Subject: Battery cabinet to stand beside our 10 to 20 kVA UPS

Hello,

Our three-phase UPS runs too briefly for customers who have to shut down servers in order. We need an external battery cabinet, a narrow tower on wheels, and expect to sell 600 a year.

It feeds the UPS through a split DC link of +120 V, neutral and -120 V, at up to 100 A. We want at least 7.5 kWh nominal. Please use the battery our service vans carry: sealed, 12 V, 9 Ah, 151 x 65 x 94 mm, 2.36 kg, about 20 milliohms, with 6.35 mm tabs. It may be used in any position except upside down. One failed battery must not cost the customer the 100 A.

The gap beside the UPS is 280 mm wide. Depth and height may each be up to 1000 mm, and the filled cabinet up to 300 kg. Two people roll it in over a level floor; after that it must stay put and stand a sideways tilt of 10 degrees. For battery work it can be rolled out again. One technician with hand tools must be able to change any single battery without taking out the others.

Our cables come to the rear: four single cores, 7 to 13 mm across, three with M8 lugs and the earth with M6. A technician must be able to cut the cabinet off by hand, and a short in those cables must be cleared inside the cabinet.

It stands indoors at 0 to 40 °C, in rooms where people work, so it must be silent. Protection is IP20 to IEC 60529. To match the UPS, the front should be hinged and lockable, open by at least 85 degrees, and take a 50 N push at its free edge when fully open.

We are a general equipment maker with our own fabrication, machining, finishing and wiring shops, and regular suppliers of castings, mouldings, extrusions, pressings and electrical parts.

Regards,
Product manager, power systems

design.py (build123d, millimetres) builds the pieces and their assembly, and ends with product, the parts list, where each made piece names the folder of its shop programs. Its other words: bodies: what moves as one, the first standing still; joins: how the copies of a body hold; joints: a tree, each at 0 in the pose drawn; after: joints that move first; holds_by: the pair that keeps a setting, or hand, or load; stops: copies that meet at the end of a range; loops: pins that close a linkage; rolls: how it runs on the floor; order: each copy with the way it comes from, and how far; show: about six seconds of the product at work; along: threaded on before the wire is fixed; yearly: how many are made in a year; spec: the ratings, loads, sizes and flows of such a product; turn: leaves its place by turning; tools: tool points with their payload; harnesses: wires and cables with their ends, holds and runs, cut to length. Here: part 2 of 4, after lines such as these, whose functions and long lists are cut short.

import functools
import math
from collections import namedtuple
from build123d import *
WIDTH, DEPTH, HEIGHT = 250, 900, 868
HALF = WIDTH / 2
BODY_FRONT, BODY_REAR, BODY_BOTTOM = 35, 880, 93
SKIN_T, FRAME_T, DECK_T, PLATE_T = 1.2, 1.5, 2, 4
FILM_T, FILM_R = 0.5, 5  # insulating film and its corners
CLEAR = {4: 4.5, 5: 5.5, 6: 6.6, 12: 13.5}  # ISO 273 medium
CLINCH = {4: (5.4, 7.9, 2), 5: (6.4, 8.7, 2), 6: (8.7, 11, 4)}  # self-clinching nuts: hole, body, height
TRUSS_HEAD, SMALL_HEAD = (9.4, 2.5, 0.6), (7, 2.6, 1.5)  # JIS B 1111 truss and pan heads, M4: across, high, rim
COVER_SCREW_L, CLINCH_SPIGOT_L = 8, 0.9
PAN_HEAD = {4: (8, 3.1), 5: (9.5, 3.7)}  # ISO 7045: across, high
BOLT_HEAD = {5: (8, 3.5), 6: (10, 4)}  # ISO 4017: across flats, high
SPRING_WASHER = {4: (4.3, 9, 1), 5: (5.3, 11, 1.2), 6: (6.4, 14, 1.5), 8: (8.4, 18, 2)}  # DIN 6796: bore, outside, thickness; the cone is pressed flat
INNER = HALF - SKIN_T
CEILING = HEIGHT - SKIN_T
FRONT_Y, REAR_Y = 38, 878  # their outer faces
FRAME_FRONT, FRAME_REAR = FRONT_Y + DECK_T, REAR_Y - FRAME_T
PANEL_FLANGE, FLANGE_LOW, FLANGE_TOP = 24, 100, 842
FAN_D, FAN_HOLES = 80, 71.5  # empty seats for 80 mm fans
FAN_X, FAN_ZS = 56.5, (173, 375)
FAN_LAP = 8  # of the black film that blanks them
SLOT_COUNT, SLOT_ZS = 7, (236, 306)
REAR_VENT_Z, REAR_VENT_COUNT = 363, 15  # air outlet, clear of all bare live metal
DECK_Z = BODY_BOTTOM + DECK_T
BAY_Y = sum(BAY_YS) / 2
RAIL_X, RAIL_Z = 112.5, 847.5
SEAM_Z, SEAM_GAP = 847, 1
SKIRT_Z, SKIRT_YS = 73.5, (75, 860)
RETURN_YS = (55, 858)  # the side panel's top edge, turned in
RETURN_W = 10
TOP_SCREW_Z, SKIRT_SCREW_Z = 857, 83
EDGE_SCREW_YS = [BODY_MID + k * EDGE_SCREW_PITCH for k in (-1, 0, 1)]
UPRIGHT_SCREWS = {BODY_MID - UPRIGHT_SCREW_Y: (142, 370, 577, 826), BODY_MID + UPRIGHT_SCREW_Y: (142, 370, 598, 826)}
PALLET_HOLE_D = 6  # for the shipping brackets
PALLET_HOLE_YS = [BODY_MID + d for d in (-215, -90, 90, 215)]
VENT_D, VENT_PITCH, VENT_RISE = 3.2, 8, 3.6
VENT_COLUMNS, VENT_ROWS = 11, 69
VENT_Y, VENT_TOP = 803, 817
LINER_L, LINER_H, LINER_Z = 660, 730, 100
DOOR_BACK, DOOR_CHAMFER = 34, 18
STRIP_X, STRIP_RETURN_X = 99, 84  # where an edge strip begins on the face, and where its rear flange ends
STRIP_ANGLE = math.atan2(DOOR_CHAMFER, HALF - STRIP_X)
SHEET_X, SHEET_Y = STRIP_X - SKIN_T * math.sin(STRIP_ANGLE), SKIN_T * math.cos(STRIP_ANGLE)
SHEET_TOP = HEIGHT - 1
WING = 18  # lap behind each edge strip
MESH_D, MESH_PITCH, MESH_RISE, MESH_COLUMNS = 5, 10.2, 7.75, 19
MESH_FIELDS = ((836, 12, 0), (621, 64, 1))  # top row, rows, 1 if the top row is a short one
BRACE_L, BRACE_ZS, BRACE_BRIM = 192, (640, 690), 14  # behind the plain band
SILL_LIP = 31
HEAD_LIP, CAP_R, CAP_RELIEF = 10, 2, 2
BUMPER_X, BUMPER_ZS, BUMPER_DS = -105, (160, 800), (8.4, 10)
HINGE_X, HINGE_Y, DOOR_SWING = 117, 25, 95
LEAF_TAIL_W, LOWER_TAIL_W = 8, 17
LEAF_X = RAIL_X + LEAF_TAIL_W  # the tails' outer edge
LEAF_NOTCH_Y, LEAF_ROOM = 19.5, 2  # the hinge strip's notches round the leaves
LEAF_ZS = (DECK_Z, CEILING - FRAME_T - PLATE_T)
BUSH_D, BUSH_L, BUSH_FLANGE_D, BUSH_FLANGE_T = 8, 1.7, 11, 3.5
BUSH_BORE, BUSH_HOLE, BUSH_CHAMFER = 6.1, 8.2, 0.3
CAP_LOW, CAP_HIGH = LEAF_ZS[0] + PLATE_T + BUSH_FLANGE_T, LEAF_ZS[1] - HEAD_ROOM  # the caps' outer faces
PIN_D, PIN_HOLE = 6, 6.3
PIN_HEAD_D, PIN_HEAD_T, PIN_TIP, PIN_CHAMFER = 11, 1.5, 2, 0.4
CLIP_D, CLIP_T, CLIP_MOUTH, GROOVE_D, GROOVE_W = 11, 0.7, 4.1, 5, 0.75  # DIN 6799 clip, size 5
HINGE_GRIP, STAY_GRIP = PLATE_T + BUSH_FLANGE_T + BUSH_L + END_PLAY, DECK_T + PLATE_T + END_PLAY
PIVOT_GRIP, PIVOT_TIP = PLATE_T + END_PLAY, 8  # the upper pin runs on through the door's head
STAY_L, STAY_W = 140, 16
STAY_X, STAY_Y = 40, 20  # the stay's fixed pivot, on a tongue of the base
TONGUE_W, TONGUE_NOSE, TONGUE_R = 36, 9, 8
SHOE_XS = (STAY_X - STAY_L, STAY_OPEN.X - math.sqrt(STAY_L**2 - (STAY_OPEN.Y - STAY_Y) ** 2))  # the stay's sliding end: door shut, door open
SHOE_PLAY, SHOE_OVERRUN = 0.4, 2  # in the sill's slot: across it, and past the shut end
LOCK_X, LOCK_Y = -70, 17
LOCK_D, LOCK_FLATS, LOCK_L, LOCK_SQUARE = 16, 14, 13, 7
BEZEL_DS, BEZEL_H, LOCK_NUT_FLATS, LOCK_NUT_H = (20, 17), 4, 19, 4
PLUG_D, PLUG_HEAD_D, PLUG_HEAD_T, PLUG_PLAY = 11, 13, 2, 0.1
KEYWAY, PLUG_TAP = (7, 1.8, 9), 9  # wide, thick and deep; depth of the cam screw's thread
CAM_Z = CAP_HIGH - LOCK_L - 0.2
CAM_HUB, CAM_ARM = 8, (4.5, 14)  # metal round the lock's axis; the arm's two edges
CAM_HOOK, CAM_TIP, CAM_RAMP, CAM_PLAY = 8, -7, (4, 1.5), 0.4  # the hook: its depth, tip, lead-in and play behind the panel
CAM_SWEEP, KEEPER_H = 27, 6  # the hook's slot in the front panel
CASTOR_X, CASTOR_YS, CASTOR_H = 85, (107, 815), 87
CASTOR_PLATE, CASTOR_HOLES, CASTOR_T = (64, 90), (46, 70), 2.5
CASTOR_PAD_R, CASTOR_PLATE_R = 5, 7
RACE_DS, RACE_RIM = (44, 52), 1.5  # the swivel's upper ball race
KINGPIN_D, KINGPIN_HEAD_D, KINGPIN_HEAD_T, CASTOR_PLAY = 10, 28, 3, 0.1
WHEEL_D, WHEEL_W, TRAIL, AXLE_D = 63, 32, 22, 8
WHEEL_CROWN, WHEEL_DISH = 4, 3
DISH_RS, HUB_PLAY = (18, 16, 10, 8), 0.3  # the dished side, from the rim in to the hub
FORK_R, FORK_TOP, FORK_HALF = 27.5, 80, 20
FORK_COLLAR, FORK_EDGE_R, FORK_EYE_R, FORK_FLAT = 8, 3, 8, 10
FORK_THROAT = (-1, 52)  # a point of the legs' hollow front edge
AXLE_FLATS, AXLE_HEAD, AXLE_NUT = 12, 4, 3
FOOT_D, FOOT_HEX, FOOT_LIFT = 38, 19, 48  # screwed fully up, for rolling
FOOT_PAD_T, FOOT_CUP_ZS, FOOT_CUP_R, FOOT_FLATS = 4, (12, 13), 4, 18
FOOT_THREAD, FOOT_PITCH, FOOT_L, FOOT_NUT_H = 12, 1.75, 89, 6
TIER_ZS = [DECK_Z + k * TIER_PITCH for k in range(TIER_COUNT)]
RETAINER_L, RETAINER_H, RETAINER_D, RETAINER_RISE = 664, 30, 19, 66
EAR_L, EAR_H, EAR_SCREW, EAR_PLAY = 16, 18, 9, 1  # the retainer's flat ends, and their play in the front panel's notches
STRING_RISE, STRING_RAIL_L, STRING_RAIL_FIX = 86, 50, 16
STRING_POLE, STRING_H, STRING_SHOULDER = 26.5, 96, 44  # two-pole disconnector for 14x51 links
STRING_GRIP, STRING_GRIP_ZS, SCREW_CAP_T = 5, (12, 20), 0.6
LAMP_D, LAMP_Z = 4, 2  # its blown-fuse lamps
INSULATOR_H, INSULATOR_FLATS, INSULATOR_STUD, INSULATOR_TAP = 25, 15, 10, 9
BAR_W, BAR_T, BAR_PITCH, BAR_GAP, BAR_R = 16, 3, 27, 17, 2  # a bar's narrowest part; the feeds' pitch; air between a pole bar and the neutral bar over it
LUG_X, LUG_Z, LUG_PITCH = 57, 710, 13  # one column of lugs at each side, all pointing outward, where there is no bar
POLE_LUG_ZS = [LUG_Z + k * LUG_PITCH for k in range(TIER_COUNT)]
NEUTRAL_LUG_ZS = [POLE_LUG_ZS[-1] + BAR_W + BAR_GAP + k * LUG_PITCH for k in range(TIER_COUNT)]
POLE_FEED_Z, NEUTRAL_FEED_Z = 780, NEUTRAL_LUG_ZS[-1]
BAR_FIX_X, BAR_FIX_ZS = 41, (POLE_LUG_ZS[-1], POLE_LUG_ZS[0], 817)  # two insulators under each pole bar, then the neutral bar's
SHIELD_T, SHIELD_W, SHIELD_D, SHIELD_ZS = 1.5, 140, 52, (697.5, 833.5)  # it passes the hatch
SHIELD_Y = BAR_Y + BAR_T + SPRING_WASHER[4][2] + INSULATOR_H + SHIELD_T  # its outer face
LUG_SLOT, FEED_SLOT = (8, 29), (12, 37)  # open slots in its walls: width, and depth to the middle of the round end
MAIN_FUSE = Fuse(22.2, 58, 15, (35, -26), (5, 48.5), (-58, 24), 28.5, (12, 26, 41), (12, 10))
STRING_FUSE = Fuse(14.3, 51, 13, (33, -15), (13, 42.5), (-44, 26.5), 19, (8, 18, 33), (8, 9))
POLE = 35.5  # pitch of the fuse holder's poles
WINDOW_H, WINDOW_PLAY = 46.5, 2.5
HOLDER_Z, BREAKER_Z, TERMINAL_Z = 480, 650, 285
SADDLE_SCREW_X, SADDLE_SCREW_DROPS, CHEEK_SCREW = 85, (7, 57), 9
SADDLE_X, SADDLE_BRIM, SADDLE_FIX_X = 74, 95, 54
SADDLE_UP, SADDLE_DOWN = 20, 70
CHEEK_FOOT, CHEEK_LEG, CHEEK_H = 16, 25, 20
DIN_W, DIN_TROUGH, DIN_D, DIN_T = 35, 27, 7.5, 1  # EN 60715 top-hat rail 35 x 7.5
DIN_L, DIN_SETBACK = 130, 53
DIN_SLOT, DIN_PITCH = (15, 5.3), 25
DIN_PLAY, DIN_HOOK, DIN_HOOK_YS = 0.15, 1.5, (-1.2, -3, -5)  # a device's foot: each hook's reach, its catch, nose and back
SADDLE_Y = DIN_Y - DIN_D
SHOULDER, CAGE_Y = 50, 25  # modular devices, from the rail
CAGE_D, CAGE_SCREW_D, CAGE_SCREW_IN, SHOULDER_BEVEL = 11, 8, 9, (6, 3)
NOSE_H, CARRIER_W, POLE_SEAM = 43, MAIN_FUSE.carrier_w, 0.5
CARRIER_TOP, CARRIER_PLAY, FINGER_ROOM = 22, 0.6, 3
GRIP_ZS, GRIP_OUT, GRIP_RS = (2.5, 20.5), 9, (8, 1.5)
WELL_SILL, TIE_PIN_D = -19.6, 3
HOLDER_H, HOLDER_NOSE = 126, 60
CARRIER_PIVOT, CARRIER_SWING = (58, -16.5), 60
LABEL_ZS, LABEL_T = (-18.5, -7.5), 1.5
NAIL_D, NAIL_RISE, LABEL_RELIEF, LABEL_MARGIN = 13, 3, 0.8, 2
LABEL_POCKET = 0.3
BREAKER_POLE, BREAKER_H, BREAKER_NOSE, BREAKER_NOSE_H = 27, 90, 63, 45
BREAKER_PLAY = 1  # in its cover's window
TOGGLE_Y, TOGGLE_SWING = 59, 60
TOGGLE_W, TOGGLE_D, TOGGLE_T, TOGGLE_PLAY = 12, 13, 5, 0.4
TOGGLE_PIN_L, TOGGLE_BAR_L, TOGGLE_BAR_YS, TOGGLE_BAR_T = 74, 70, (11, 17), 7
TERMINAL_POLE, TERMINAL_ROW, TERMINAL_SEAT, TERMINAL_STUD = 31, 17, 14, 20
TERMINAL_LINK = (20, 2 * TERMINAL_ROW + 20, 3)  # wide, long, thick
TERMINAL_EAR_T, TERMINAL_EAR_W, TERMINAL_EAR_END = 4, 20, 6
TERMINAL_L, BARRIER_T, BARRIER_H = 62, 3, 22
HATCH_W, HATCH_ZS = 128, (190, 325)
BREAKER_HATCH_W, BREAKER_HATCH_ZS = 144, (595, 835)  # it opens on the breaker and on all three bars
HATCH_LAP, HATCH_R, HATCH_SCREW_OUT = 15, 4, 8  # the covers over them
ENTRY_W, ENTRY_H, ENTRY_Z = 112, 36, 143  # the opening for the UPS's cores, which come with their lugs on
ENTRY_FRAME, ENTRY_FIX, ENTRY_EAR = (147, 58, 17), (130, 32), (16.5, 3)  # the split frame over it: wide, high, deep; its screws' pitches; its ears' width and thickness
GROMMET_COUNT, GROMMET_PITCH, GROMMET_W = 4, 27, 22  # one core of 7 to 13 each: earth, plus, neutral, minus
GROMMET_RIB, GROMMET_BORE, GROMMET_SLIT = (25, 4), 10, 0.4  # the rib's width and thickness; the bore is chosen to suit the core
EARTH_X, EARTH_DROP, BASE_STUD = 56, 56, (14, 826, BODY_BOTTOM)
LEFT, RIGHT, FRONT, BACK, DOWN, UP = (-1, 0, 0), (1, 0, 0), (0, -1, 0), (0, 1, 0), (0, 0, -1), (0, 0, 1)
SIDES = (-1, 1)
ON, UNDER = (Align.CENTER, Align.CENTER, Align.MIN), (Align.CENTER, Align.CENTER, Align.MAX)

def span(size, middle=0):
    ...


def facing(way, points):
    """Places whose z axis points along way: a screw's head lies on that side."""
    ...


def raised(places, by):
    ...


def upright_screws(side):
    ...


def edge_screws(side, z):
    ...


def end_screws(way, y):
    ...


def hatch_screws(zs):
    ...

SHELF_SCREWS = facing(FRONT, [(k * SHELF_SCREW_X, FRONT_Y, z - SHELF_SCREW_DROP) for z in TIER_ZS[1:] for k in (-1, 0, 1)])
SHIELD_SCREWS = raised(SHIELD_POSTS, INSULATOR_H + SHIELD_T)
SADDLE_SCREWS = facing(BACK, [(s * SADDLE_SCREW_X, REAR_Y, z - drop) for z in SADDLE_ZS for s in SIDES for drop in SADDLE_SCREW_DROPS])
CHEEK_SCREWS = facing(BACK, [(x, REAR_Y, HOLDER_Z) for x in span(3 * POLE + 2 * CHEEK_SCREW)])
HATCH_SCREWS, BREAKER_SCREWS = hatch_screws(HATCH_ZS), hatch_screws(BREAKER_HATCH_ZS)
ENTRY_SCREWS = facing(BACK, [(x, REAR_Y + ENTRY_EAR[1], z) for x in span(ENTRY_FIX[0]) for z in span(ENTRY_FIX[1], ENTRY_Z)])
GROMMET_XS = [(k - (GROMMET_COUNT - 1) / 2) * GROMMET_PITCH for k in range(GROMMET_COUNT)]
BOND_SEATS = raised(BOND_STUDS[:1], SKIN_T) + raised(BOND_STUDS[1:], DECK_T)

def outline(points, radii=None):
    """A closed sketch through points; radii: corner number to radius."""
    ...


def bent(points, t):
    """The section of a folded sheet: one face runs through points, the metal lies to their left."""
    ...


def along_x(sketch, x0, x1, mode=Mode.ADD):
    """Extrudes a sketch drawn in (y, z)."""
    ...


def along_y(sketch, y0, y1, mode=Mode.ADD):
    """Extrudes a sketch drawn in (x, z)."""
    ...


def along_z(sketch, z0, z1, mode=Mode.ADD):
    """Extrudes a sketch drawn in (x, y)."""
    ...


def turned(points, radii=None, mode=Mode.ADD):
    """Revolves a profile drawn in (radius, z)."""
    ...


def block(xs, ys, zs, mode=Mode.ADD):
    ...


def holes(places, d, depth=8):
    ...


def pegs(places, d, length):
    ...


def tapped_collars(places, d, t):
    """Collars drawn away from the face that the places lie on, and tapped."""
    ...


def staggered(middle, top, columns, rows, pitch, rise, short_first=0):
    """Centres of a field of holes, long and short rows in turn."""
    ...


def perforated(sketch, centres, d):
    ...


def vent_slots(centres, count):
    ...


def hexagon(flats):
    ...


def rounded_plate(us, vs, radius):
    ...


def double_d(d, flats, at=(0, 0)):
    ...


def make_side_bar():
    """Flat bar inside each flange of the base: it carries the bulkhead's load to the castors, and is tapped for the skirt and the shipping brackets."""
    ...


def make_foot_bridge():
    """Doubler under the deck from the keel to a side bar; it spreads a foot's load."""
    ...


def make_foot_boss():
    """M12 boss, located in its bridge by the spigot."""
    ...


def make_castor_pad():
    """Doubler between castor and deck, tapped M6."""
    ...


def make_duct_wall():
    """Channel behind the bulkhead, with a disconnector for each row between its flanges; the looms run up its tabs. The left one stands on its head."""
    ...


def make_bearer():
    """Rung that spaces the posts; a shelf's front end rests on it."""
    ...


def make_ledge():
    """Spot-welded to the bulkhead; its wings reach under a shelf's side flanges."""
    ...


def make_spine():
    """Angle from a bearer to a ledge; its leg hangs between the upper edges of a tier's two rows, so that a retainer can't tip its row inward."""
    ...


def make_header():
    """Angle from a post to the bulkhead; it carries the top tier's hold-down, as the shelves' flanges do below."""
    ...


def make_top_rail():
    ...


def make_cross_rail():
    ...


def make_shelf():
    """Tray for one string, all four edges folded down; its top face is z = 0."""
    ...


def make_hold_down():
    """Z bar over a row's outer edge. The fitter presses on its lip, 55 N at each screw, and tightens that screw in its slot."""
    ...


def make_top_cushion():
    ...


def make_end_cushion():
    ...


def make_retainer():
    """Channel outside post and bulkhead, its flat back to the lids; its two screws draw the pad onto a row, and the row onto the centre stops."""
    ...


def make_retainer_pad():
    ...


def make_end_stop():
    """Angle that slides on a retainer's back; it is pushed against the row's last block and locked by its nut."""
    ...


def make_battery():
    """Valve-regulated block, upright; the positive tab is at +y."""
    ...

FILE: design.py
# ---- Covers
@functools.cache
def make_left_panel():
    """Vented at the upper rear; the skirt's open slots drop over the three lowest screws."""
    top = SEAM_Z - SEAM_GAP / 2
    flat_top = top - 2.5 * SKIN_T
    blank = outline([(BODY_FRONT, BODY_BOTTOM), (SKIRT_YS[0], BODY_BOTTOM), (SKIRT_YS[0], SKIRT_Z), (SKIRT_YS[1], SKIRT_Z),
                     (SKIRT_YS[1], BODY_BOTTOM), (BODY_REAR, BODY_BOTTOM), (BODY_REAR, flat_top), (BODY_FRONT, flat_top)])
    with BuildPart() as panel:
        with BuildSketch(mode=Mode.PRIVATE) as face:
            add(blank)
            with Locations(*[(y, z) for y, zs in UPRIGHT_SCREWS.items() for z in zs]):
                Circle(CLEAR[4] / 2, mode=Mode.SUBTRACT)
            with Locations(*[(y, SKIRT_SCREW_Z) for y in PALLET_HOLE_YS]):
                Circle(PALLET_HOLE_D / 2, mode=Mode.SUBTRACT)
            with Locations(*[(y, SKIRT_Z) for y in EDGE_SCREW_YS]):
                SlotCenterToCenter(2 * (SKIRT_SCREW_Z - SKIRT_Z), CLEAR[4], rotation=90, mode=Mode.SUBTRACT)
        along_y(bent([(RETURN_W - HALF, top), (-HALF, top), (-HALF, flat_top)], SKIN_T), *RETURN_YS)
        along_x(perforated(face.sketch, staggered(VENT_Y, VENT_TOP, VENT_COLUMNS, VENT_ROWS, VENT_PITCH, VENT_RISE), VENT_D), -HALF, -INNER)
    return panel.part


def make_right_panel():
    left = make_left_panel()
    with BuildPart() as panel:
        mirror(left, Plane.YZ)
    return panel.part


def make_liner():
    """Insulating film on each side panel, opposite the battery tabs."""
    with BuildPart() as liner:
        with BuildSketch():
            RectangleRounded(LINER_L, LINER_H, FILM_R)
        extrude(amount=FILM_T)
    return liner.part


def make_fan_blank():
    """Film behind a pair of empty fan seats; it keeps fingers from the battery tabs."""
    with BuildPart() as blank:
        with BuildSketch():
            RectangleRounded(2 * FAN_X + FAN_D + 2 * FAN_LAP, FAN_D + 2 * FAN_LAP, FILM_R)
        extrude(amount=FILM_T)
    return blank.part


def make_top_cover():
    edge = SEAM_Z + SEAM_GAP / 2
    with BuildPart() as cover:
        along_y(bent([(HALF, edge), (HALF, HEIGHT), (-HALF, HEIGHT), (-HALF, edge)], SKIN_T), BODY_FRONT, BODY_REAR)
        holes([place for s in SIDES for place in edge_screws(s, TOP_SCREW_Z)], CLEAR[4])
    return cover.part


def make_front_panel():
    """Bare inner plate behind the door; it is the lock's keeper, and its flanges are the front corner posts."""
    web = (FRONT_Y, FRAME_FRONT)
    fans = [(s * FAN_X, z) for s in SIDES for z in FAN_ZS]
    with BuildPart() as panel:
        along_z(bent([(-INNER, FRONT_Y + PANEL_FLANGE), (-INNER, FRONT_Y), (INNER, FRONT_Y), (INNER, FRONT_Y + PANEL_FLANGE)], DECK_T), FLANGE_LOW, FLANGE_TOP)
        block((2.5 * DECK_T - INNER, RAIL_X - FRAME_T), web, (BODY_BOTTOM, CEILING))  # the hinge leaves pass at the right
        for z in TIER_ZS:  # the retainers' ears and screws pass the flanges
            block(span(WIDTH), span(RETAINER_L + 2 * (EAR_L + EAR_PLAY), BAY_Y), span(EAR_H + 2 * EAR_PLAY, z + RETAINER_RISE), Mode.SUBTRACT)
        with BuildSketch(Plane.XZ.offset(-FRAME_FRONT)):
            with Locations(*fans):
                Circle(FAN_D / 2)
                with GridLocations(FAN_HOLES, FAN_HOLES, 2, 2):
                    Circle(CLEAR[4] / 2)
        extrude(amount=DECK_T, mode=Mode.SUBTRACT)
        along_y(vent_slots([(s * FAN_X, z) for s in SIDES for z in SLOT_ZS], SLOT_COUNT), *web, Mode.SUBTRACT)
        block((LOCK_X + CAM_ARM[0] - 1, LOCK_X + CAM_SWEEP), web, span(KEEPER_H, CAM_Z - DECK_T / 2), Mode.SUBTRACT)  # keeper slot
        block(span(TONGUE_W + 2, STAY_X), web, (BODY_BOTTOM, DECK_Z + 1), Mode.SUBTRACT)
        block((LEAF_X - LOWER_TAIL_W - LEAF_ROOM, HALF), web, (BODY_BOTTOM, FLANGE_LOW), Mode.SUBTRACT)
        holes(end_screws(FRONT, FRONT_Y) + SHELF_SCREWS, CLEAR[4])
        holes(BOND_SEATS[1:], 4)
        tapped_collars(raised([place for s in SIDES for place in upright_screws(s)[:4]], -SKIN_T), 4, DECK_T)
    return panel.part


def make_rear_panel():
    """Bare plate that carries fuse holder, breaker and terminals; its flanges are the rear corner posts."""
    web = (FRAME_REAR, REAR_Y)
    with BuildPart() as panel:
        along_z(bent([(INNER, REAR_Y - PANEL_FLANGE), (INNER, REAR_Y), (-INNER, REAR_Y), (-INNER, REAR_Y - PANEL_FLANGE)], FRAME_T), FLANGE_LOW, FLANGE_TOP)
        block(span(2 * INNER - 5 * FRAME_T), web, (BODY_BOTTOM, CEILING))
        block(span(3 * POLE + WINDOW_PLAY), web, span(WINDOW_H, HOLDER_Z), Mode.SUBTRACT)
        for w, zs in ((BREAKER_HATCH_W, BREAKER_HATCH_ZS), (HATCH_W, HATCH_ZS), (ENTRY_W, span(ENTRY_H, ENTRY_Z))):
            block(span(w), web, zs, Mode.SUBTRACT)
        along_y(vent_slots([(0, REAR_VENT_Z)], REAR_VENT_COUNT), *web, Mode.SUBTRACT)
        holes(end_screws(BACK, REAR_Y) + CHEEK_SCREWS + SADDLE_SCREWS, CLEAR[4])
        tapped_collars(raised(HATCH_SCREWS + BREAKER_SCREWS, -FRAME_T) + raised(ENTRY_SCREWS, -ENTRY_EAR[1]), 4, FRAME_T)
        tapped_collars(raised([place for s in SIDES for place in upright_screws(s)[4:]], -SKIN_T), 4, FRAME_T)
    return panel.part


def hatch_cover(zs):
    along_y(rounded_plate(span(HATCH_W + 2 * HATCH_LAP), (zs[0] - HATCH_LAP, zs[1] + HATCH_LAP), HATCH_R), REAR_Y, REAR_Y + FRAME_T)
    holes(hatch_screws(zs), CLEAR[4])


def make_terminal_cover():
    """Plain lid over the field terminals; it comes off without touching a cable."""
    with BuildPart() as cover:
        hatch_cover(HATCH_ZS)
    return cover.part


def make_breaker_cover():
    """Lid over the bars' shield and the breaker's cage screws; its window keeps the breaker from sliding along the rail."""
    with BuildPart() as cover:
        hatch_cover(BREAKER_HATCH_ZS)
        block(span(3 * BREAKER_POLE + BREAKER_PLAY), (REAR_Y, REAR_Y + FRAME_T), span(WINDOW_H, BREAKER_Z), Mode.SUBTRACT)
    return cover.part


def make_cable_frame():
    """Lower half of the split frame round the UPS's cores; the upper one is the same, turned over, and lifts off once the terminal cover is away."""
    (wide, high, deep), (ear, t), (rib, rib_t) = ENTRY_FRAME, ENTRY_EAR, GROMMET_RIB
    with BuildPart() as frame:
        block(span(wide), (0, t), (-high / 2, 0))
        block(span(wide - 2 * ear), (0, deep), (-high / 2, 0))
        for x in GROMMET_XS:
            block(span(GROMMET_W, x), (0, deep), (-GROMMET_W / 2, 0), Mode.SUBTRACT)
            block(span(rib, x), span(rib_t, deep / 2), (-rib / 2, 0), Mode.SUBTRACT)
        holes(facing(BACK, [(x, t, -ENTRY_FIX[1] / 2) for x in span(ENTRY_FIX[0])]), CLEAR[4])
    return frame.part


# ---- Door
def make_door_sheet():
    """Perforated face, with a wing bent back behind each edge strip."""
    flat = SHEET_X - 2
    tip = (SHEET_X + WING * math.cos(STRIP_ANGLE), SHEET_Y + WING * math.sin(STRIP_ANGLE))
    centres = [c for top, rows, short in MESH_FIELDS for c in staggered(0, top, MESH_COLUMNS, rows, MESH_PITCH, MESH_RISE, short)]
    blank = outline([(-flat, BODY_BOTTOM), (flat, BODY_BOTTOM), (flat, SHEET_TOP), (-flat, SHEET_TOP)])
    with BuildPart() as sheet:
        along_z(bent([(flat, SHEET_Y), (SHEET_X, SHEET_Y), tip], SKIN_T), BODY_BOTTOM, SHEET_TOP)
        mirror(about=Plane.YZ)
        along_y(perforated(blank, centres, MESH_D), SHEET_Y, SHEET_Y + SKIN_T)
    return sheet.part


def strip_section(side):
    return bent([(side * x, y) for x, y in ((STRIP_X, 0), (HALF, DOOR_CHAMFER), (HALF, DOOR_BACK), (STRIP_RETURN_X, DOOR_BACK))][::side], SKIN_T)


def make_lock_strip():
    """The door's left edge: slanted face, side and return flange."""
    with BuildPart() as strip:
        along_z(strip_section(-1), BODY_BOTTOM, HEIGHT)
    return strip.part


def make_hinge_strip():
    """The door's right edge, cut back at both ends to swing round the hinge leaves."""
    with BuildPart() as strip:
        along_z(strip_section(1), BODY_BOTTOM, HEIGHT)
        for zs in ((BODY_BOTTOM, LEAF_ZS[0] + PLATE_T + LEAF_ROOM), (LEAF_ZS[1] - LEAF_ROOM, HEIGHT)):
            block((STRIP_RETURN_X, HALF), (LEAF_NOTCH_Y, DOOR_BACK), zs, Mode.SUBTRACT)
        holes(BOND_SEATS[:1], 4)
    return strip.part


def make_door_brace():
    """Hat section between the sheet and the strips' rear flanges; it closes a box across the door, which keeps it from twisting."""
    (low, high), face, back = BRACE_ZS, SHEET_Y + SKIN_T, DOOR_BACK - 2 * SKIN_T
    with BuildPart() as brace:
        along_x(bent([(face, high + BRACE_BRIM), (face, high), (back, high), (back, low), (face, low), (face, low - BRACE_BRIM)], SKIN_T), *span(BRACE_L))
    return brace.part


def door_cap(z, way, t, lip, pivot):
    """Plate that closes the door's end, with a lip along its back; way is 1 at the bottom, -1 at the top."""
    x, y = SHEET_X - SKIN_T * math.tan(STRIP_ANGLE / 2), SHEET_Y + SKIN_T
    right = [(x, y), (INNER, y + (INNER - x) * math.tan(STRIP_ANGLE)), (INNER, DOOR_BACK - SKIN_T)]
    zs, root = sorted((z, z + way * t)), DOOR_BACK - 3 * t
    along_z(outline(right + [(-u, v) for u, v in right[::-1]], dict.fromkeys(range(6), CAP_R)), *zs)
    block(span(2 * STRIP_RETURN_X), (root, DOOR_BACK), zs, Mode.SUBTRACT)
    along_x(bent([(root, z), (DOOR_BACK, z), (DOOR_BACK, z + way * lip)][::way], t), *span(2 * (STRIP_RETURN_X - CAP_RELIEF)))
    holes(facing(UP, [(HINGE_X, HINGE_Y, zs[1])]), pivot)


def make_door_sill():
    """Its slot guides the stay's sliding end, and stops the open door."""
    shut, opened = SHOE_XS[0] - SHOE_OVERRUN, SHOE_XS[1]
    with BuildPart() as sill:
        door_cap(CAP_LOW, 1, FRAME_T, SILL_LIP, BUSH_HOLE)
        with BuildSketch(Plane.XY.offset(CAP_LOW)):
            with Locations(((shut + opened) / 2, STAY_Y)):
                SlotOverall(opened - shut + BUSH_D, BUSH_D + SHOE_PLAY)
        extrude(amount=FRAME_T, mode=Mode.SUBTRACT)
    return sill.part


def make_door_head():
    with BuildPart() as head:
        door_cap(CAP_HIGH, -1, DECK_T, HEAD_LIP, PIN_HOLE)
        along_z(double_d(LOCK_D + 0.3, LOCK_FLATS + 0.3, (LOCK_X, LOCK_Y)), CAP_HIGH - DECK_T, CAP_HIGH, Mode.SUBTRACT)
    return head.part


def make_door_stay():
    """Link from the base's tongue to the slot in the sill; it folds away under the shut door."""
    with BuildPart() as stay:
        with BuildSketch():
            SlotCenterToCenter(STAY_L, STAY_W)
            with GridLocations(STAY_L, 0, 2, 1):
                Circle(PIN_HOLE / 2, mode=Mode.SUBTRACT)
        extrude(amount=PLATE_T)
    return stay.part


def clevis_pin(grip, tip=PIN_TIP):
    """Headed pin with a groove for a DIN 6799 clip."""
    with BuildPart() as pin:
        Cylinder(PIN_HEAD_D / 2, PIN_HEAD_T, align=ON)
        Cylinder(PIN_D / 2, grip + tip, align=UNDER)
        chamfer([pin.edges().filter_by(GeomType.CIRCLE).sort_by(Axis.Z)[end] for end in (0, -1)], PIN_CHAMFER)
        turned([(GROOVE_D / 2, -grip), (PIN_D, -grip), (PIN_D, -grip - GROOVE_W), (GROOVE_D / 2, -grip - GROOVE_W)], mode=Mode.SUBTRACT)
    return pin.part


def make_hinge_pin():
    return clevis_pin(HINGE_GRIP)


def make_pivot_pin():
    return clevis_pin(PIVOT_GRIP, PIVOT_TIP)


def make_stay_pin():
    return clevis_pin(STAY_GRIP)


def make_pin_clip():
    with BuildPart() as clip:
        Cylinder(CLIP_D / 2, CLIP_T, align=ON)
        Hole(GROOVE_D / 2)
        block((0, CLIP_D), span(CLIP_MOUTH), (0, CLIP_T), Mode.SUBTRACT)
    return clip.part


def make_hinge_bush():
    """Brass shoulder bush: the door's thrust bearing, and the shoe on the stay's sliding end."""
    with BuildPart() as bush:
        Cylinder(BUSH_FLANGE_D / 2, BUSH_FLANGE_T, align=ON)
        Cylinder(BUSH_D / 2, BUSH_L, align=UNDER)
        chamfer([bush.edges().filter_by(GeomType.CIRCLE).sort_by(Axis.Z)[end] for end in (0, -1)], BUSH_CHAMFER)
        Hole(BUSH_BORE / 2)
    return bush.part


def make_lock_body():
    with BuildPart() as body:
        along_z(double_d(LOCK_D, LOCK_FLATS), -LOCK_L, 0)
        Cone(BEZEL_DS[0] / 2, BEZEL_DS[1] / 2, BEZEL_H, align=ON)
        Hole(PLUG_D / 2)
        holes([Pos(0, 0, BEZEL_H)], PLUG_HEAD_D, PLUG_HEAD_T)
    return body.part


def make_lock_plug():
    seat, neck, stem, head = CAM_Z - CAP_HIGH, BEZEL_H - PLUG_HEAD_T, (PLUG_D - PLUG_PLAY) / 2, (PLUG_HEAD_D - PLUG_PLAY) / 2
    with BuildPart() as plug:
        turned([(0, BEZEL_H), (head, BEZEL_H), (head, neck), (stem, neck), (stem, seat), (0, seat)])
        block(span(LOCK_SQUARE), span(LOCK_SQUARE), (seat - DECK_T + PLUG_PLAY, seat))
        with Locations((0, 0, BEZEL_H)):
            Box(*KEYWAY, align=UNDER, mode=Mode.SUBTRACT)
        holes(facing(DOWN, [(0, 0, seat - DECK_T)]), 4, PLUG_TAP)
    return plug.part


def make_lock_cam():
    """Hook that swings through the front panel's slot and catches straight behind the lock's axis, so that a pull doesn't turn it."""
    (inner, outer), catch = CAM_ARM, FRAME_FRONT - LOCK_Y + CAM_PLAY
    hub = [(inner, CAM_HUB), (-CAM_HUB, CAM_HUB), (-CAM_HUB, -CAM_HUB), (outer, -CAM_HUB)]
    hook = [(outer, catch + CAM_HOOK), (CAM_TIP, catch + CAM_HOOK), (CAM_TIP, catch + CAM_RAMP[1]), (CAM_TIP + CAM_RAMP[0], catch), (inner, catch)]
    with BuildPart() as cam:
        along_z(outline(hub + hook, dict(enumerate((2, 6, 6, 12, 6, 3)))), -DECK_T, 0)
        Box(LOCK_SQUARE + PLUG_PLAY, LOCK_SQUARE + PLUG_PLAY, DECK_T, align=UNDER, mode=Mode.SUBTRACT)
    return cam.part


def make_bumper():
    with BuildPart() as bumper:
        Cone(BUMPER_DS[0] / 2, BUMPER_DS[1] / 2, FRONT_Y - DOOR_BACK, align=UNDER)
    return bumper.part


# ---- Castors and feet, each about its upright axis
def make_castor_plate():
    """Top plate with the upper ball race and the riveted king pin."""
    under, head = CASTOR_H - CASTOR_T, FORK_TOP - CASTOR_T - CASTOR_PLAY
    (track, rim), pin, cap = (d / 2 for d in RACE_DS), KINGPIN_D / 2, KINGPIN_HEAD_D / 2
    with BuildPart() as plate:
        with BuildSketch(Plane.XY.offset(under)):
            RectangleRounded(*CASTOR_PLATE, CASTOR_PLATE_R)
            with GridLocations(*CASTOR_HOLES, 2, 2):
                Circle(CLEAR[6] / 2, mode=Mode.SUBTRACT)
        extrude(amount=CASTOR_T)
        turned([(0, under), (track, under), (rim, FORK_TOP + 2 * RACE_RIM), (rim, FORK_TOP + RACE_RIM), (track, FORK_TOP + RACE_RIM), (track, FORK_TOP),
                (pin, FORK_TOP), (pin, head), (cap, head), (cap, head - KINGPIN_HEAD_T), (0, head - KINGPIN_HEAD_T)])
    return plate.part

def make_castor_fork():
    """Pressed horn that wraps round the front of the swivel; its legs trail back to the axle bolt."""
    axle, collar, front, back = WHEEL_D / 2, FORK_TOP - FORK_COLLAR, -FORK_R - 1, TRAIL + FORK_FLAT
    with BuildPart() as fork:
        for wall, mode in ((0, Mode.ADD), (CASTOR_T, Mode.SUBTRACT)):
            r, half = FORK_R - wall, FORK_HALF - wall
            with BuildSketch():
                with BuildLine():
                    ThreePointArc((-r, 0), (0, -r), (r, 0))
                    Polyline((r, 0), (half, TRAIL - FORK_FLAT), (half, back), (-half, back), (-half, TRAIL - FORK_FLAT), (-r, 0))
                make_face()
            extrude(amount=FORK_TOP - wall, mode=mode)
            if not wall:
                fillet(fork.edges().group_by(Axis.Z)[-1].sort_by(Axis.Y)[:-1], FORK_EDGE_R)
        with BuildSketch(Plane.YZ):
            with BuildLine():
                Polyline((TRAIL + FORK_EYE_R, axle), (TRAIL, collar), (TRAIL, FORK_TOP), (front, FORK_TOP), (front, collar))
                ThreePointArc((front, collar), FORK_THROAT, (TRAIL - FORK_EYE_R, axle))
                CenterArc((TRAIL, axle), FORK_EYE_R, 180, 180)
            make_face()
        extrude(amount=FORK_R + 1, both=True, mode=Mode.INTERSECT)
        pegs(facing(RIGHT, [(-FORK_HALF, TRAIL, axle)]), AXLE_D, 2 * FORK_HALF + AXLE_NUT + 0.5)
        for xs in ((-FORK_HALF - AXLE_HEAD, -FORK_HALF), (FORK_HALF, FORK_HALF + AXLE_NUT)):
            along_x(Pos(TRAIL, axle) * hexagon(AXLE_FLATS), *xs)
        chamfer(fork.faces().filter_by(Axis.X).sort_by(Axis.X)[0].edges(), 1)
        holes([Pos(0, 0, FORK_TOP)], KINGPIN_D + CASTOR_PLAY)
    return fork.part


def make_castor_wheel():
    """Crowned nylon wheel with dished sides, about z."""
    edge, w, hub = WHEEL_D / 2 - WHEEL_CROWN, WHEEL_W / 2, FORK_HALF - CASTOR_T - HUB_PLAY
    side = [(edge, w), *zip(DISH_RS, (w, w - WHEEL_DISH, w - WHEEL_DISH, hub)), ((AXLE_D + CASTOR_PLAY) / 2, hub)]
    with BuildPart() as wheel:
        with BuildSketch(Plane.XZ) as section:
            with BuildLine():
                Polyline(*side, *[(u, -v) for u, v in side[::-1]])
                ThreePointArc((edge, -w), (WHEEL_D / 2, 0), (edge, w))
            make_face()
            fillet(section.vertices().group_by(Axis.X)[-1], WHEEL_CROWN)
        revolve(axis=Axis.Z)
    return wheel.part


def make_foot():
    """Steel cup, spanner hexagon and M12 stem; the pad's sole is z = 0."""
    r, stem, (rim, crown) = FOOT_D / 2, FOOT_THREAD / 2, FOOT_CUP_ZS
    with BuildPart() as foot:
        turned([(0, FOOT_PAD_T), (r, FOOT_PAD_T), (r - 1, rim), (stem, crown), (stem, FOOT_L), (0, FOOT_L)], {2: FOOT_CUP_R})
        chamfer(foot.edges().sort_by(Axis.Z)[-1], 1)
        along_z(hexagon(FOOT_FLATS), rim, FOOT_HEX)
    return foot.part


def make_foot_pad():
    with BuildPart() as pad:
        turned([(0, 0), (FOOT_D / 2 - 2, 0), (FOOT_D / 2, FOOT_PAD_T - 1), (FOOT_D / 2, FOOT_PAD_T), (0, FOOT_PAD_T)])
    return pad.part


# ---- Collector bars
def bus_bar(corners, lugs, fixings, feed):
    """Copper plate about y = 0, with holes for the tails' clinch nuts, its insulators and the feed's M6 stud."""
    with BuildPart() as bar:
        along_y(outline(corners, dict.fromkeys(range(len(corners)), BAR_R)), *span(BAR_T))
        for centres, d in ((lugs, CLINCH[5][0]), (fixings, CLEAR[4]), ([feed], 6)):
            holes(facing(BACK, [(x, BAR_T / 2, z) for x, z in centres]), d)
    return bar.part


def make_pole_bar():
    """Four tails land along its outer edge; an arm rises to the feed's stud. The left one is turned over."""
    edge, (inner, arm) = BAR_W / 2, span(BAR_W, BAR_PITCH)
    outer, low, high, top = LUG_X + edge, POLE_LUG_ZS[0] - edge, POLE_LUG_ZS[-1] + edge, POLE_FEED_Z + edge
    return bus_bar([(inner, low), (outer, low), (outer, high), (arm, high), (arm, top), (inner, top)],
                   [(LUG_X, z) for z in POLE_LUG_ZS], [(BAR_FIX_X, z) for z in BAR_FIX_ZS[:2]], (BAR_PITCH, POLE_FEED_Z))


def make_neutral_bar():
    """Yoke over both pole bars, with four tails on each leg."""
    edge, (inner, outer) = BAR_W / 2, span(BAR_W, LUG_X)
    low, under, top = NEUTRAL_LUG_ZS[0] - edge, POLE_FEED_Z + edge + BAR_GAP, NEUTRAL_LUG_ZS[-1] + edge
    leg = [(inner, under), (inner, low), (outer, low), (outer, top)]
    return bus_bar(leg + [(-x, z) for x, z in leg[::-1]],
                   [(s * LUG_X, z) for z in NEUTRAL_LUG_ZS for s in SIDES], [(s * BAR_FIX_X, BAR_FIX_ZS[2]) for s in SIDES], (0, NEUTRAL_FEED_Z))


def make_insulator():
    """Moulded stand-off, with an M4 stud in one end and a separate M4 insert in the other."""
    with BuildPart() as insulator:
        along_z(hexagon(INSULATOR_FLATS), 0, INSULATOR_H)
        Cylinder(4 / 2, INSULATOR_STUD, align=UNDER)
        holes([Pos(0, 0, INSULATOR_H)], 4, INSULATOR_TAP)
    return insulator.part


def make_bus_shield():
    """Clear hood over the bars, which are live until all eight disconnectors are open. Its open slots keep the lugs from turning, and lift off over the wires."""
    x, rim, (low, high), relief = SHIELD_W / 2, SHIELD_Y - SHIELD_D, SHIELD_ZS, 2.5 * SHIELD_T
    with BuildPart() as shield:
        along_z(bent([(x, rim), (x, SHIELD_Y), (-x, SHIELD_Y), (-x, rim)], SHIELD_T), low + relief, high - relief)
        along_x(bent([(rim, low), (SHIELD_Y, low), (SHIELD_Y, high), (rim, high)], SHIELD_T), *span(SHIELD_W - 2 * relief))
        with BuildSketch(Plane.YZ):
            with Locations(*[(rim, z) for z in POLE_LUG_ZS + NEUTRAL_LUG_ZS]):
                SlotCenterToCenter(2 * LUG_SLOT[1], LUG_SLOT[0])
        extrude(amount=x, both=True, mode=Mode.SUBTRACT)
        with BuildSketch(Plane.XY.offset(low)):
            with Locations((0, rim)), GridLocations(BAR_PITCH, 0, 3, 1):
                SlotCenterToCenter(2 * FEED_SLOT[1], FEED_SLOT[0], rotation=90)
        extrude(amount=SHIELD_T, mode=Mode.SUBTRACT)
        holes(SHIELD_SCREWS, CLEAR[4])
    return shield.part


# ---- Rear panel's gear
def make_saddle():
    """Hat bracket behind the rear panel; the face that carries rail or terminal block is y = 0."""
    reach, x = FRAME_REAR - SADDLE_Y, SADDLE_X - FRAME_T
    with BuildPart() as saddle:
        along_z(bent([(SADDLE_BRIM, reach), (x, reach), (x, 0), (-x, 0), (-x, reach), (-SADDLE_BRIM, reach)], FRAME_T), -SADDLE_DOWN, SADDLE_UP)
        tapped_collars(facing(BACK, [(s * SADDLE_SCREW_X, reach, -drop) for s in SIDES for drop in SADDLE_SCREW_DROPS]), 4, FRAME_T)
        tapped_collars(facing(BACK, [(s * SADDLE_FIX_X, 0, 0) for s in SIDES]), 4, FRAME_T)
        holes(facing(BACK, [(s * EARTH_X, 0, -EARTH_DROP) for s in SIDES]), 6)
    return saddle.part


def make_cheek():
    """Angle beside a window, which keeps the device from sliding along its rail."""
    with BuildPart() as cheek:
        along_z(bent([(CHEEK_FOOT, 0), (0, 0), (0, -CHEEK_LEG)], FRAME_T), *span(CHEEK_H))
        holes(facing(BACK, [(CHEEK_SCREW, 0, 0)]), CLINCH[4][0])
    return cheek.part


def make_din_rail(length=DIN_L):
    """EN 60715 rail; the lips' front face is y = 0."""
    x = DIN_TROUGH / 2
    right = [(x, -DIN_D), (x, -DIN_T), (DIN_W / 2, -DIN_T), (DIN_W / 2, 0), (x - DIN_T, 0), (x - DIN_T, DIN_T - DIN_D)]
    with BuildPart() as din:
        along_x(outline([(y, z) for z, y in right] + [(y, -z) for z, y in right[::-1]]), *span(length))
        with BuildSketch(Plane.XZ):
            with GridLocations(DIN_PITCH, 0, length // DIN_PITCH, 1):
                SlotOverall(*DIN_SLOT)
        extrude(amount=DIN_D, mode=Mode.SUBTRACT)
    return din.part


def modular_case(pole, height, nose, nose_h, count=3, shoulder=SHOULDER, capped=False):
    """Poles on a DIN foot whose floor is y = 0, each with a cage terminal and its screw at both ends."""
    poles, recess, (catch, tip, back) = [(k - (count - 1) / 2) * pole for k in range(count)], DIN_W / 2 + DIN_PLAY, DIN_HOOK_YS
    top = [(0, recess), (catch, recess), (catch, recess - DIN_HOOK), (tip, recess - DIN_HOOK), (back, recess), (back, height / 2),
           (shoulder - SHOULDER_BEVEL[0], height / 2), (shoulder, height / 2 - SHOULDER_BEVEL[1]), (shoulder, nose_h / 2), (nose, nose_h / 2)]
    along_x(outline(top + [(y, -z) for y, z in top[::-1]]), *span(count * pole))
    for x in poles[1:]:
        block(span(POLE_SEAM, x - pole / 2), (shoulder - 1, nose), span(height), Mode.SUBTRACT)
    for s in SIDES:
        holes(facing((0, 0, s), [(x, CAGE_Y, s * height / 2) for x in poles]), CAGE_D, 3)
        screws = facing(BACK, [(x, shoulder, s * (height / 2 - CAGE_SCREW_IN)) for x in poles])
        if capped:
            pegs(screws, CAGE_SCREW_D, SCREW_CAP_T)
        else:
            holes(screws, CAGE_SCREW_D, 1)
    return poles


def fuse_well(fuse, x):
    """The room in which one pole's carrier swings, and the contact jaws on its link's caps."""
    (y, z), (back, front), (low, high) = fuse.at, fuse.well_ys, fuse.well_zs
    well = outline([(back, low), (front, low), (front, WELL_SILL), (HOLDER_NOSE, WELL_SILL), (HOLDER_NOSE, high), (back, high)])
    along_x(well, *span(fuse.carrier_w + CARRIER_PLAY, x), Mode.SUBTRACT)
    for s in SIDES:
        for cap in span(fuse.length - fuse.cap, z):
            block((x + s * fuse.d / 2, x + s * (fuse.carrier_w / 2 + CARRIER_PLAY)), span(fuse.jaw[0], y), span(fuse.jaw[1], cap))


def spine_y(fuse):
    """The back of a carrier, just ahead of its link."""
    return fuse.at[0] + fuse.d / 2 + 0.1


def fuse_cradle(fuse, x):
    """A carrier's pocket for one link, and the barb over the upper cap."""
    (y, z), (wide, deep, long), spine = fuse.at, fuse.cradle, spine_y(fuse)
    floor, top = span(fuse.length, z)
    block(span(wide, x), span(deep, y), (floor - 2, floor - 2 + long))
    holes(facing(UP, [(x, y, top)]), fuse.d, fuse.length)
    along_x(outline([(spine, top), (spine - 0.9, top), (spine, top + 3)]), *span(wide / 2, x))


def make_fuse_holder():
    """Three-pole disconnector for 22x58 links."""
    with BuildPart() as holder:
        for x in modular_case(POLE, HOLDER_H, HOLDER_NOSE, NOSE_H):
            fuse_well(MAIN_FUSE, x)
    return holder.part


def make_fuse_carrier():
    """Three ganged carriers; pulled by the grip, they tip out and draw the links from their jaws."""
    (low, high), face, out, spine = GRIP_ZS, HOLDER_NOSE, HOLDER_NOSE + GRIP_OUT, spine_y(MAIN_FUSE)
    front = outline([(spine, LABEL_ZS[0]), (face - LABEL_T, LABEL_ZS[0]), (face - LABEL_T, LABEL_ZS[1]), (face, LABEL_ZS[1]), (face - FINGER_ROOM, low),
                     (face + 1, low), (face + 1, CARRIER_TOP - 3), (face, CARRIER_TOP), (SHOULDER, CARRIER_TOP), (spine, CARRIER_TOP - 2)])
    grip = outline([(face + 0.2, low), (out - 2, low), (out, low + GRIP_OUT / 2), (out, high - 1), (face + 0.2, high)], dict(zip((2, 3), GRIP_RS)))
    with BuildPart() as carrier:
        for x in (-POLE, 0, POLE):
            along_x(front, *span(CARRIER_W, x))
            along_x(grip, *span(POLE - POLE_SEAM, x))
            fuse_cradle(MAIN_FUSE, x)
        pegs(facing(RIGHT, [(-POLE, (face + out) / 2, (low + high) / 2)]), TIE_PIN_D, 2 * POLE)
    return carrier.part


def make_string_holder():
    """Touch-safe two-pole disconnector for both ends of a row; push-in caps shut its cage screws, which face the side vents."""
    with BuildPart() as holder:
        for x in modular_case(STRING_POLE, STRING_H, HOLDER_NOSE, NOSE_H, 2, STRING_SHOULDER, capped=True):
            fuse_well(STRING_FUSE, x)
    return holder.part


def make_string_carrier():
    """Two carriers on one grip, each with a blown-fuse lamp; their heels rest on the holder's sill."""
    face, spine, (pivot_y, pivot_z), top = HOLDER_NOSE, spine_y(STRING_FUSE), CARRIER_PIVOT, STRING_GRIP_ZS[1]
    with BuildPart() as carrier:
        for x in span(STRING_POLE):
            along_x(outline([(spine, WELL_SILL), (pivot_y, WELL_SILL), (face, pivot_z), (face, top), (spine, top)]), *span(STRING_FUSE.carrier_w, x))
            fuse_cradle(STRING_FUSE, x)
            holes(facing(BACK, [(x, face, LAMP_Z)]), LAMP_D, LABEL_RELIEF)
        along_x(rounded_plate((face, face + STRING_GRIP), STRING_GRIP_ZS, GRIP_RS[1]), *span(STRING_POLE + STRING_FUSE.carrier_w))
    return carrier.part


def make_label_window():
    """Clear flap on each carrier, with a nail notch in its upper edge and a rib at each side of the label's pocket."""
    with BuildPart() as window:
        block(span(CARRIER_W), (HOLDER_NOSE - LABEL_T, HOLDER_NOSE), LABEL_ZS)
        holes(facing(BACK, [(0, HOLDER_NOSE, LABEL_ZS[1] + NAIL_RISE)]), NAIL_D, LABEL_RELIEF)
        block(span(CARRIER_W - 2 * LABEL_MARGIN), span(LABEL_RELIEF, HOLDER_NOSE), span(LABEL_RELIEF, LABEL_ZS[0] + LABEL_MARGIN), Mode.SUBTRACT)
        block(span(CARRIER_W - 2 * LABEL_MARGIN), span(2 * LABEL_POCKET, HOLDER_NOSE - LABEL_T), (LABEL_ZS[0] + LABEL_MARGIN, LABEL_ZS[1]), Mode.SUBTRACT)
    return window.part


def make_fuse_link(fuse=MAIN_FUSE):
    r, end, cap = fuse.d / 2, fuse.length / 2, fuse.length / 2 - fuse.cap
    top = [(r - 0.4, cap), (r, cap), (r, end - 0.3), (r - 0.3, end), (0, end)]
    with BuildPart() as link:
        turned(top + [(u, -v) for u, v in top[::-1]])
    return link.part


def make_breaker():
    """Three-pole DC circuit breaker."""
    with BuildPart() as breaker:
        for x in modular_case(BREAKER_POLE, BREAKER_H, BREAKER_NOSE, BREAKER_NOSE_H):
            block(span(TOGGLE_W + TOGGLE_PLAY, x), span(TOGGLE_D + 1, TOGGLE_Y), span(TOGGLE_D + 1), Mode.SUBTRACT)
        holes(facing(RIGHT, [(TOGGLE_PIN_L / 2, TOGGLE_Y, 0)]), TIE_PIN_D + 0.1, TOGGLE_PIN_L)
    return breaker.part


def make_breaker_toggle():
    """Three levers and their tie bar, along +y from the pivot."""
    with BuildPart() as toggle:
        Cylinder(TIE_PIN_D / 2, TOGGLE_PIN_L - TOGGLE_PLAY, rotation=(0, 90, 0))
        for x in (-BREAKER_POLE, 0, BREAKER_POLE):
            pegs(facing(RIGHT, [(x - TOGGLE_W / 2, 0, 0)]), TOGGLE_D, TOGGLE_W)
            block(span(TOGGLE_W, x), (0, TOGGLE_BAR_YS[0] + 1), span(TOGGLE_T))
        along_x(rounded_plate(TOGGLE_BAR_YS, span(TOGGLE_BAR_T), 2), *span(TOGGLE_BAR_L))
    return toggle.part


def make_terminal_block():
    """Three poles between barriers, each with a pocket for its link."""
    top, (wide, long, t) = TERMINAL_SEAT + BARRIER_H, TERMINAL_LINK
    with BuildPart() as terminal:
        block(span(2 * (SADDLE_FIX_X + TERMINAL_EAR_END)), (0, TERMINAL_EAR_T), span(TERMINAL_EAR_W))
        block(span(3 * TERMINAL_POLE + BARRIER_T), (0, top), span(TERMINAL_L))
        for k in (-1, 0, 1):
            block(span(TERMINAL_POLE - BARRIER_T, k * TERMINAL_POLE), (TERMINAL_SEAT, top), span(TERMINAL_L), Mode.SUBTRACT)
            block(span(wide, k * TERMINAL_POLE), (TERMINAL_SEAT - t, TERMINAL_SEAT), span(long), Mode.SUBTRACT)
        holes(facing(FRONT, [(s * SADDLE_FIX_X, 0, 0) for s in SIDES]), CLEAR[4])
    return terminal.part


def make_terminal_link():
    """Tinned link with two M8 studs; the lugs' seat is y = 0."""
    wide, long, t = TERMINAL_LINK
    with BuildPart() as link:
        block(span(wide), (-t, 0), span(long))
        pegs(facing(BACK, [(0, 0, s * TERMINAL_ROW) for s in SIDES]), 8, TERMINAL_STUD)
    return link.part


def make_grommet():
    """Slit, so that it goes round a core whose lug is on; its rib keeps it in the split frame."""
    deep, (rib, rib_t) = ENTRY_FRAME[2], GROMMET_RIB
    with BuildPart() as grommet:
        block(span(GROMMET_W), (0, deep), span(GROMMET_W))
        block(span(rib), span(rib_t, deep / 2), span(rib))
        holes(facing(BACK, [(0, deep, 0)]), GROMMET_BORE, deep)
        block(span(GROMMET_SLIT), (0, deep), (0, rib), Mode.SUBTRACT)
    return grommet.part


# ---- Standard fastenings
def shank(d, length):
    """A screw's profile from its tip up to the head."""
    return [(0, -length), (0.39 * d, -length), (d / 2, 0.12 * d - length), (d / 2, 0)]


def cross_recess(d, high):
    wing = outline([(-0.55 * d, high), (-0.15 * d, 0.3 * high), (0.15 * d, 0.3 * high), (0.55 * d, high), (0, 2 * high)])
    along_x(wing, *span(d / 4), Mode.SUBTRACT)
    along_y(wing, *span(d / 4), Mode.SUBTRACT)


def make_pan_screw(length, d=4):
    """ISO 7045"""
    head, high = PAN_HEAD[d]
    with BuildPart() as screw:
        turned([*shank(d, length), (head / 2, 0), (head / 2, high), (0, high)], {5: 0.55 * high})
        cross_recess(d, high)
    return screw.part


def make_cover_screw(head, d=4):
    """Domed head with a combined slot and cross recess."""
    across, high, rim = head
    with BuildPart() as screw:
        with BuildSketch(Plane.XZ):
            with BuildLine():
                Polyline((0, high), *shank(d, COVER_SCREW_L), (across / 2, 0), (across / 2, rim))
                TangentArc((0, high), (across / 2, rim), tangent=RIGHT)
            make_face()
        revolve(axis=Axis.Z)
        block(span(0.85 * across), span(d / 4), (0.4 * high, 2 * high), Mode.SUBTRACT)
        cross_recess(d, high)
    return screw.part


def make_bolt(d, length):
    """ISO 4017"""
    flats, high = BOLT_HEAD[d]
    with BuildPart() as bolt:
        along_z(hexagon(flats), 0, high)
        turned([(0, 0), (flats / 2 + high, 0), (flats / 2, high), (0, high)], mode=Mode.INTERSECT)
        turned([*shank(d, length), (0, 0)])
    return bolt.part


def make_nut(d, flats, high):
    with BuildPart() as nut:
        along_z(hexagon(flats), 0, high)
        Hole(d / 2)
    return nut.part


def make_washer(bore, outside, t):
    with BuildPart() as washer:
        Cylinder(outside / 2, t, align=ON)
        Hole(bore / 2)
    return washer.part


def barrel(lug):
    """The plane on which a lug's barrel begins, facing the cable."""
    return Plane(Pos(lug.stud + 2 + lug.outside / 2, 0, lug.outside / 2 + 0.2) * Rot(0, 90, 0))


def make_lug(lug):
    """Palm on z = 0, barrel along x."""
    flat, root = lug.stud + 2, barrel(lug)
    with BuildPart() as ring_lug:
        with BuildSketch(Plane.YZ.offset(flat)):
            Rectangle(lug.wide, lug.t, align=(Align.CENTER, Align.MIN))
        with BuildSketch(root):
            Circle(lug.outside / 2)
        loft()
        pegs([root.location], lug.outside, lug.length)
        holes([root.offset(lug.length).location], lug.bore, lug.length - 1)
        with BuildSketch():
            Circle(lug.wide / 2)
            Rectangle(flat, lug.wide, align=(Align.MIN, Align.CENTER))
            Circle(lug.stud / 2 + 0.2, mode=Mode.SUBTRACT)
        extrude(amount=lug.t)
    return ring_lug.part


def make_clinch_nut(d):
    spigot, body, high = CLINCH[d]
    with BuildPart() as nut:
        Cylinder(body / 2, high, align=ON)
        Cylinder(spigot / 2, CLINCH_SPIGOT_L, align=UNDER)
        Hole(d / 2)
    return nut.part


def make_stud(d, length):
    with BuildPart() as stud:
        Cylinder(d / 2, length, align=ON)
        chamfer(stud.edges().sort_by(Axis.Z)[-1], d / 10)
    return stud.part


def handed(side, x, y, z):
    """A piece drawn for the right side, or the same turned half round for the left."""
    return Pos(side * x, y, z) * Rot(0, 0, 90 - 90 * side)


def upended(side, x, y, z):
    """A piece drawn for the right side, or the same turned upside down for the left."""
    return Pos(side * x, y, z) * Rot(0, 90 - 90 * side, 0)


if __name__ == "__main__":
    m4x6, m4x8, m4x10, m5x16 = (make_pan_screw(*size) for size in ((6, 4), (8, 4), (10, 4), (16, 5)))
    m5x10, m6x10 = make_bolt(5, 10), make_bolt(6, 10)
    truss_screw, small_screw = make_cover_screw(TRUSS_HEAD), make_cover_screw(SMALL_HEAD)
    nut4, nut5, nut6, nut8, nut12 = make_nut(4, 7, 3.2), make_nut(5, 8, 4.7), make_nut(6, 10, 5.2), make_nut(8, 13, 6.8), make_nut(FOOT_THREAD, FOOT_FLATS, FOOT_NUT_H)
    washer4, washer5, washer6, washer8 = (make_washer(*size) for size in SPRING_WASHER.values())
    clinch4, clinch5, clinch6 = (make_clinch_nut(d) for d in CLINCH)
    stud4, stud5, stud6, insulator = make_stud(4, 10), make_stud(5, 12), make_stud(6, 15), make_insulator()
    bridge, boss, castor_pad, spine = make_foot_bridge(), make_foot_boss(), make_castor_pad(), make_spine()
    duct_wall, bearer, ledge, header, top_rail, cross_rail = make_duct_wall(), make_bearer(), make_ledge(), make_header(), make_top_rail(), make_cross_rail()
    castor_plate, fork, wheel, foot, foot_pad = make_castor_plate(), make_castor_fork(), make_castor_wheel(), make_foot(), make_foot_pad()
    shelf, hold_down, retainer, retainer_pad, battery, liner = make_shelf(), make_hold_down(), make_retainer(), make_retainer_pad(), make_battery(), make_liner()
    end_stop, pole_bar, saddle, cheek, din_rail = make_end_stop(), make_pole_bar(), make_saddle(), make_cheek(), make_din_rail()
    string_rail, string_holder, string_carrier, string_fuse = make_din_rail(STRING_RAIL_L), make_string_holder(), make_string_carrier(), make_fuse_link(STRING_FUSE)
    window, link, cable_frame, grommet = make_label_window(), make_fuse_link(), make_cable_frame(), make_grommet()
    pin, bush, clip, bumper, fan_blank = make_hinge_pin(), make_hinge_bush(), make_pin_clip(), make_bumper(), make_fan_blank()
    side_bar, top_cushion, end_cushion, terminal_link = make_side_bar(), make_top_cushion(), make_end_cushion(), make_terminal_link()
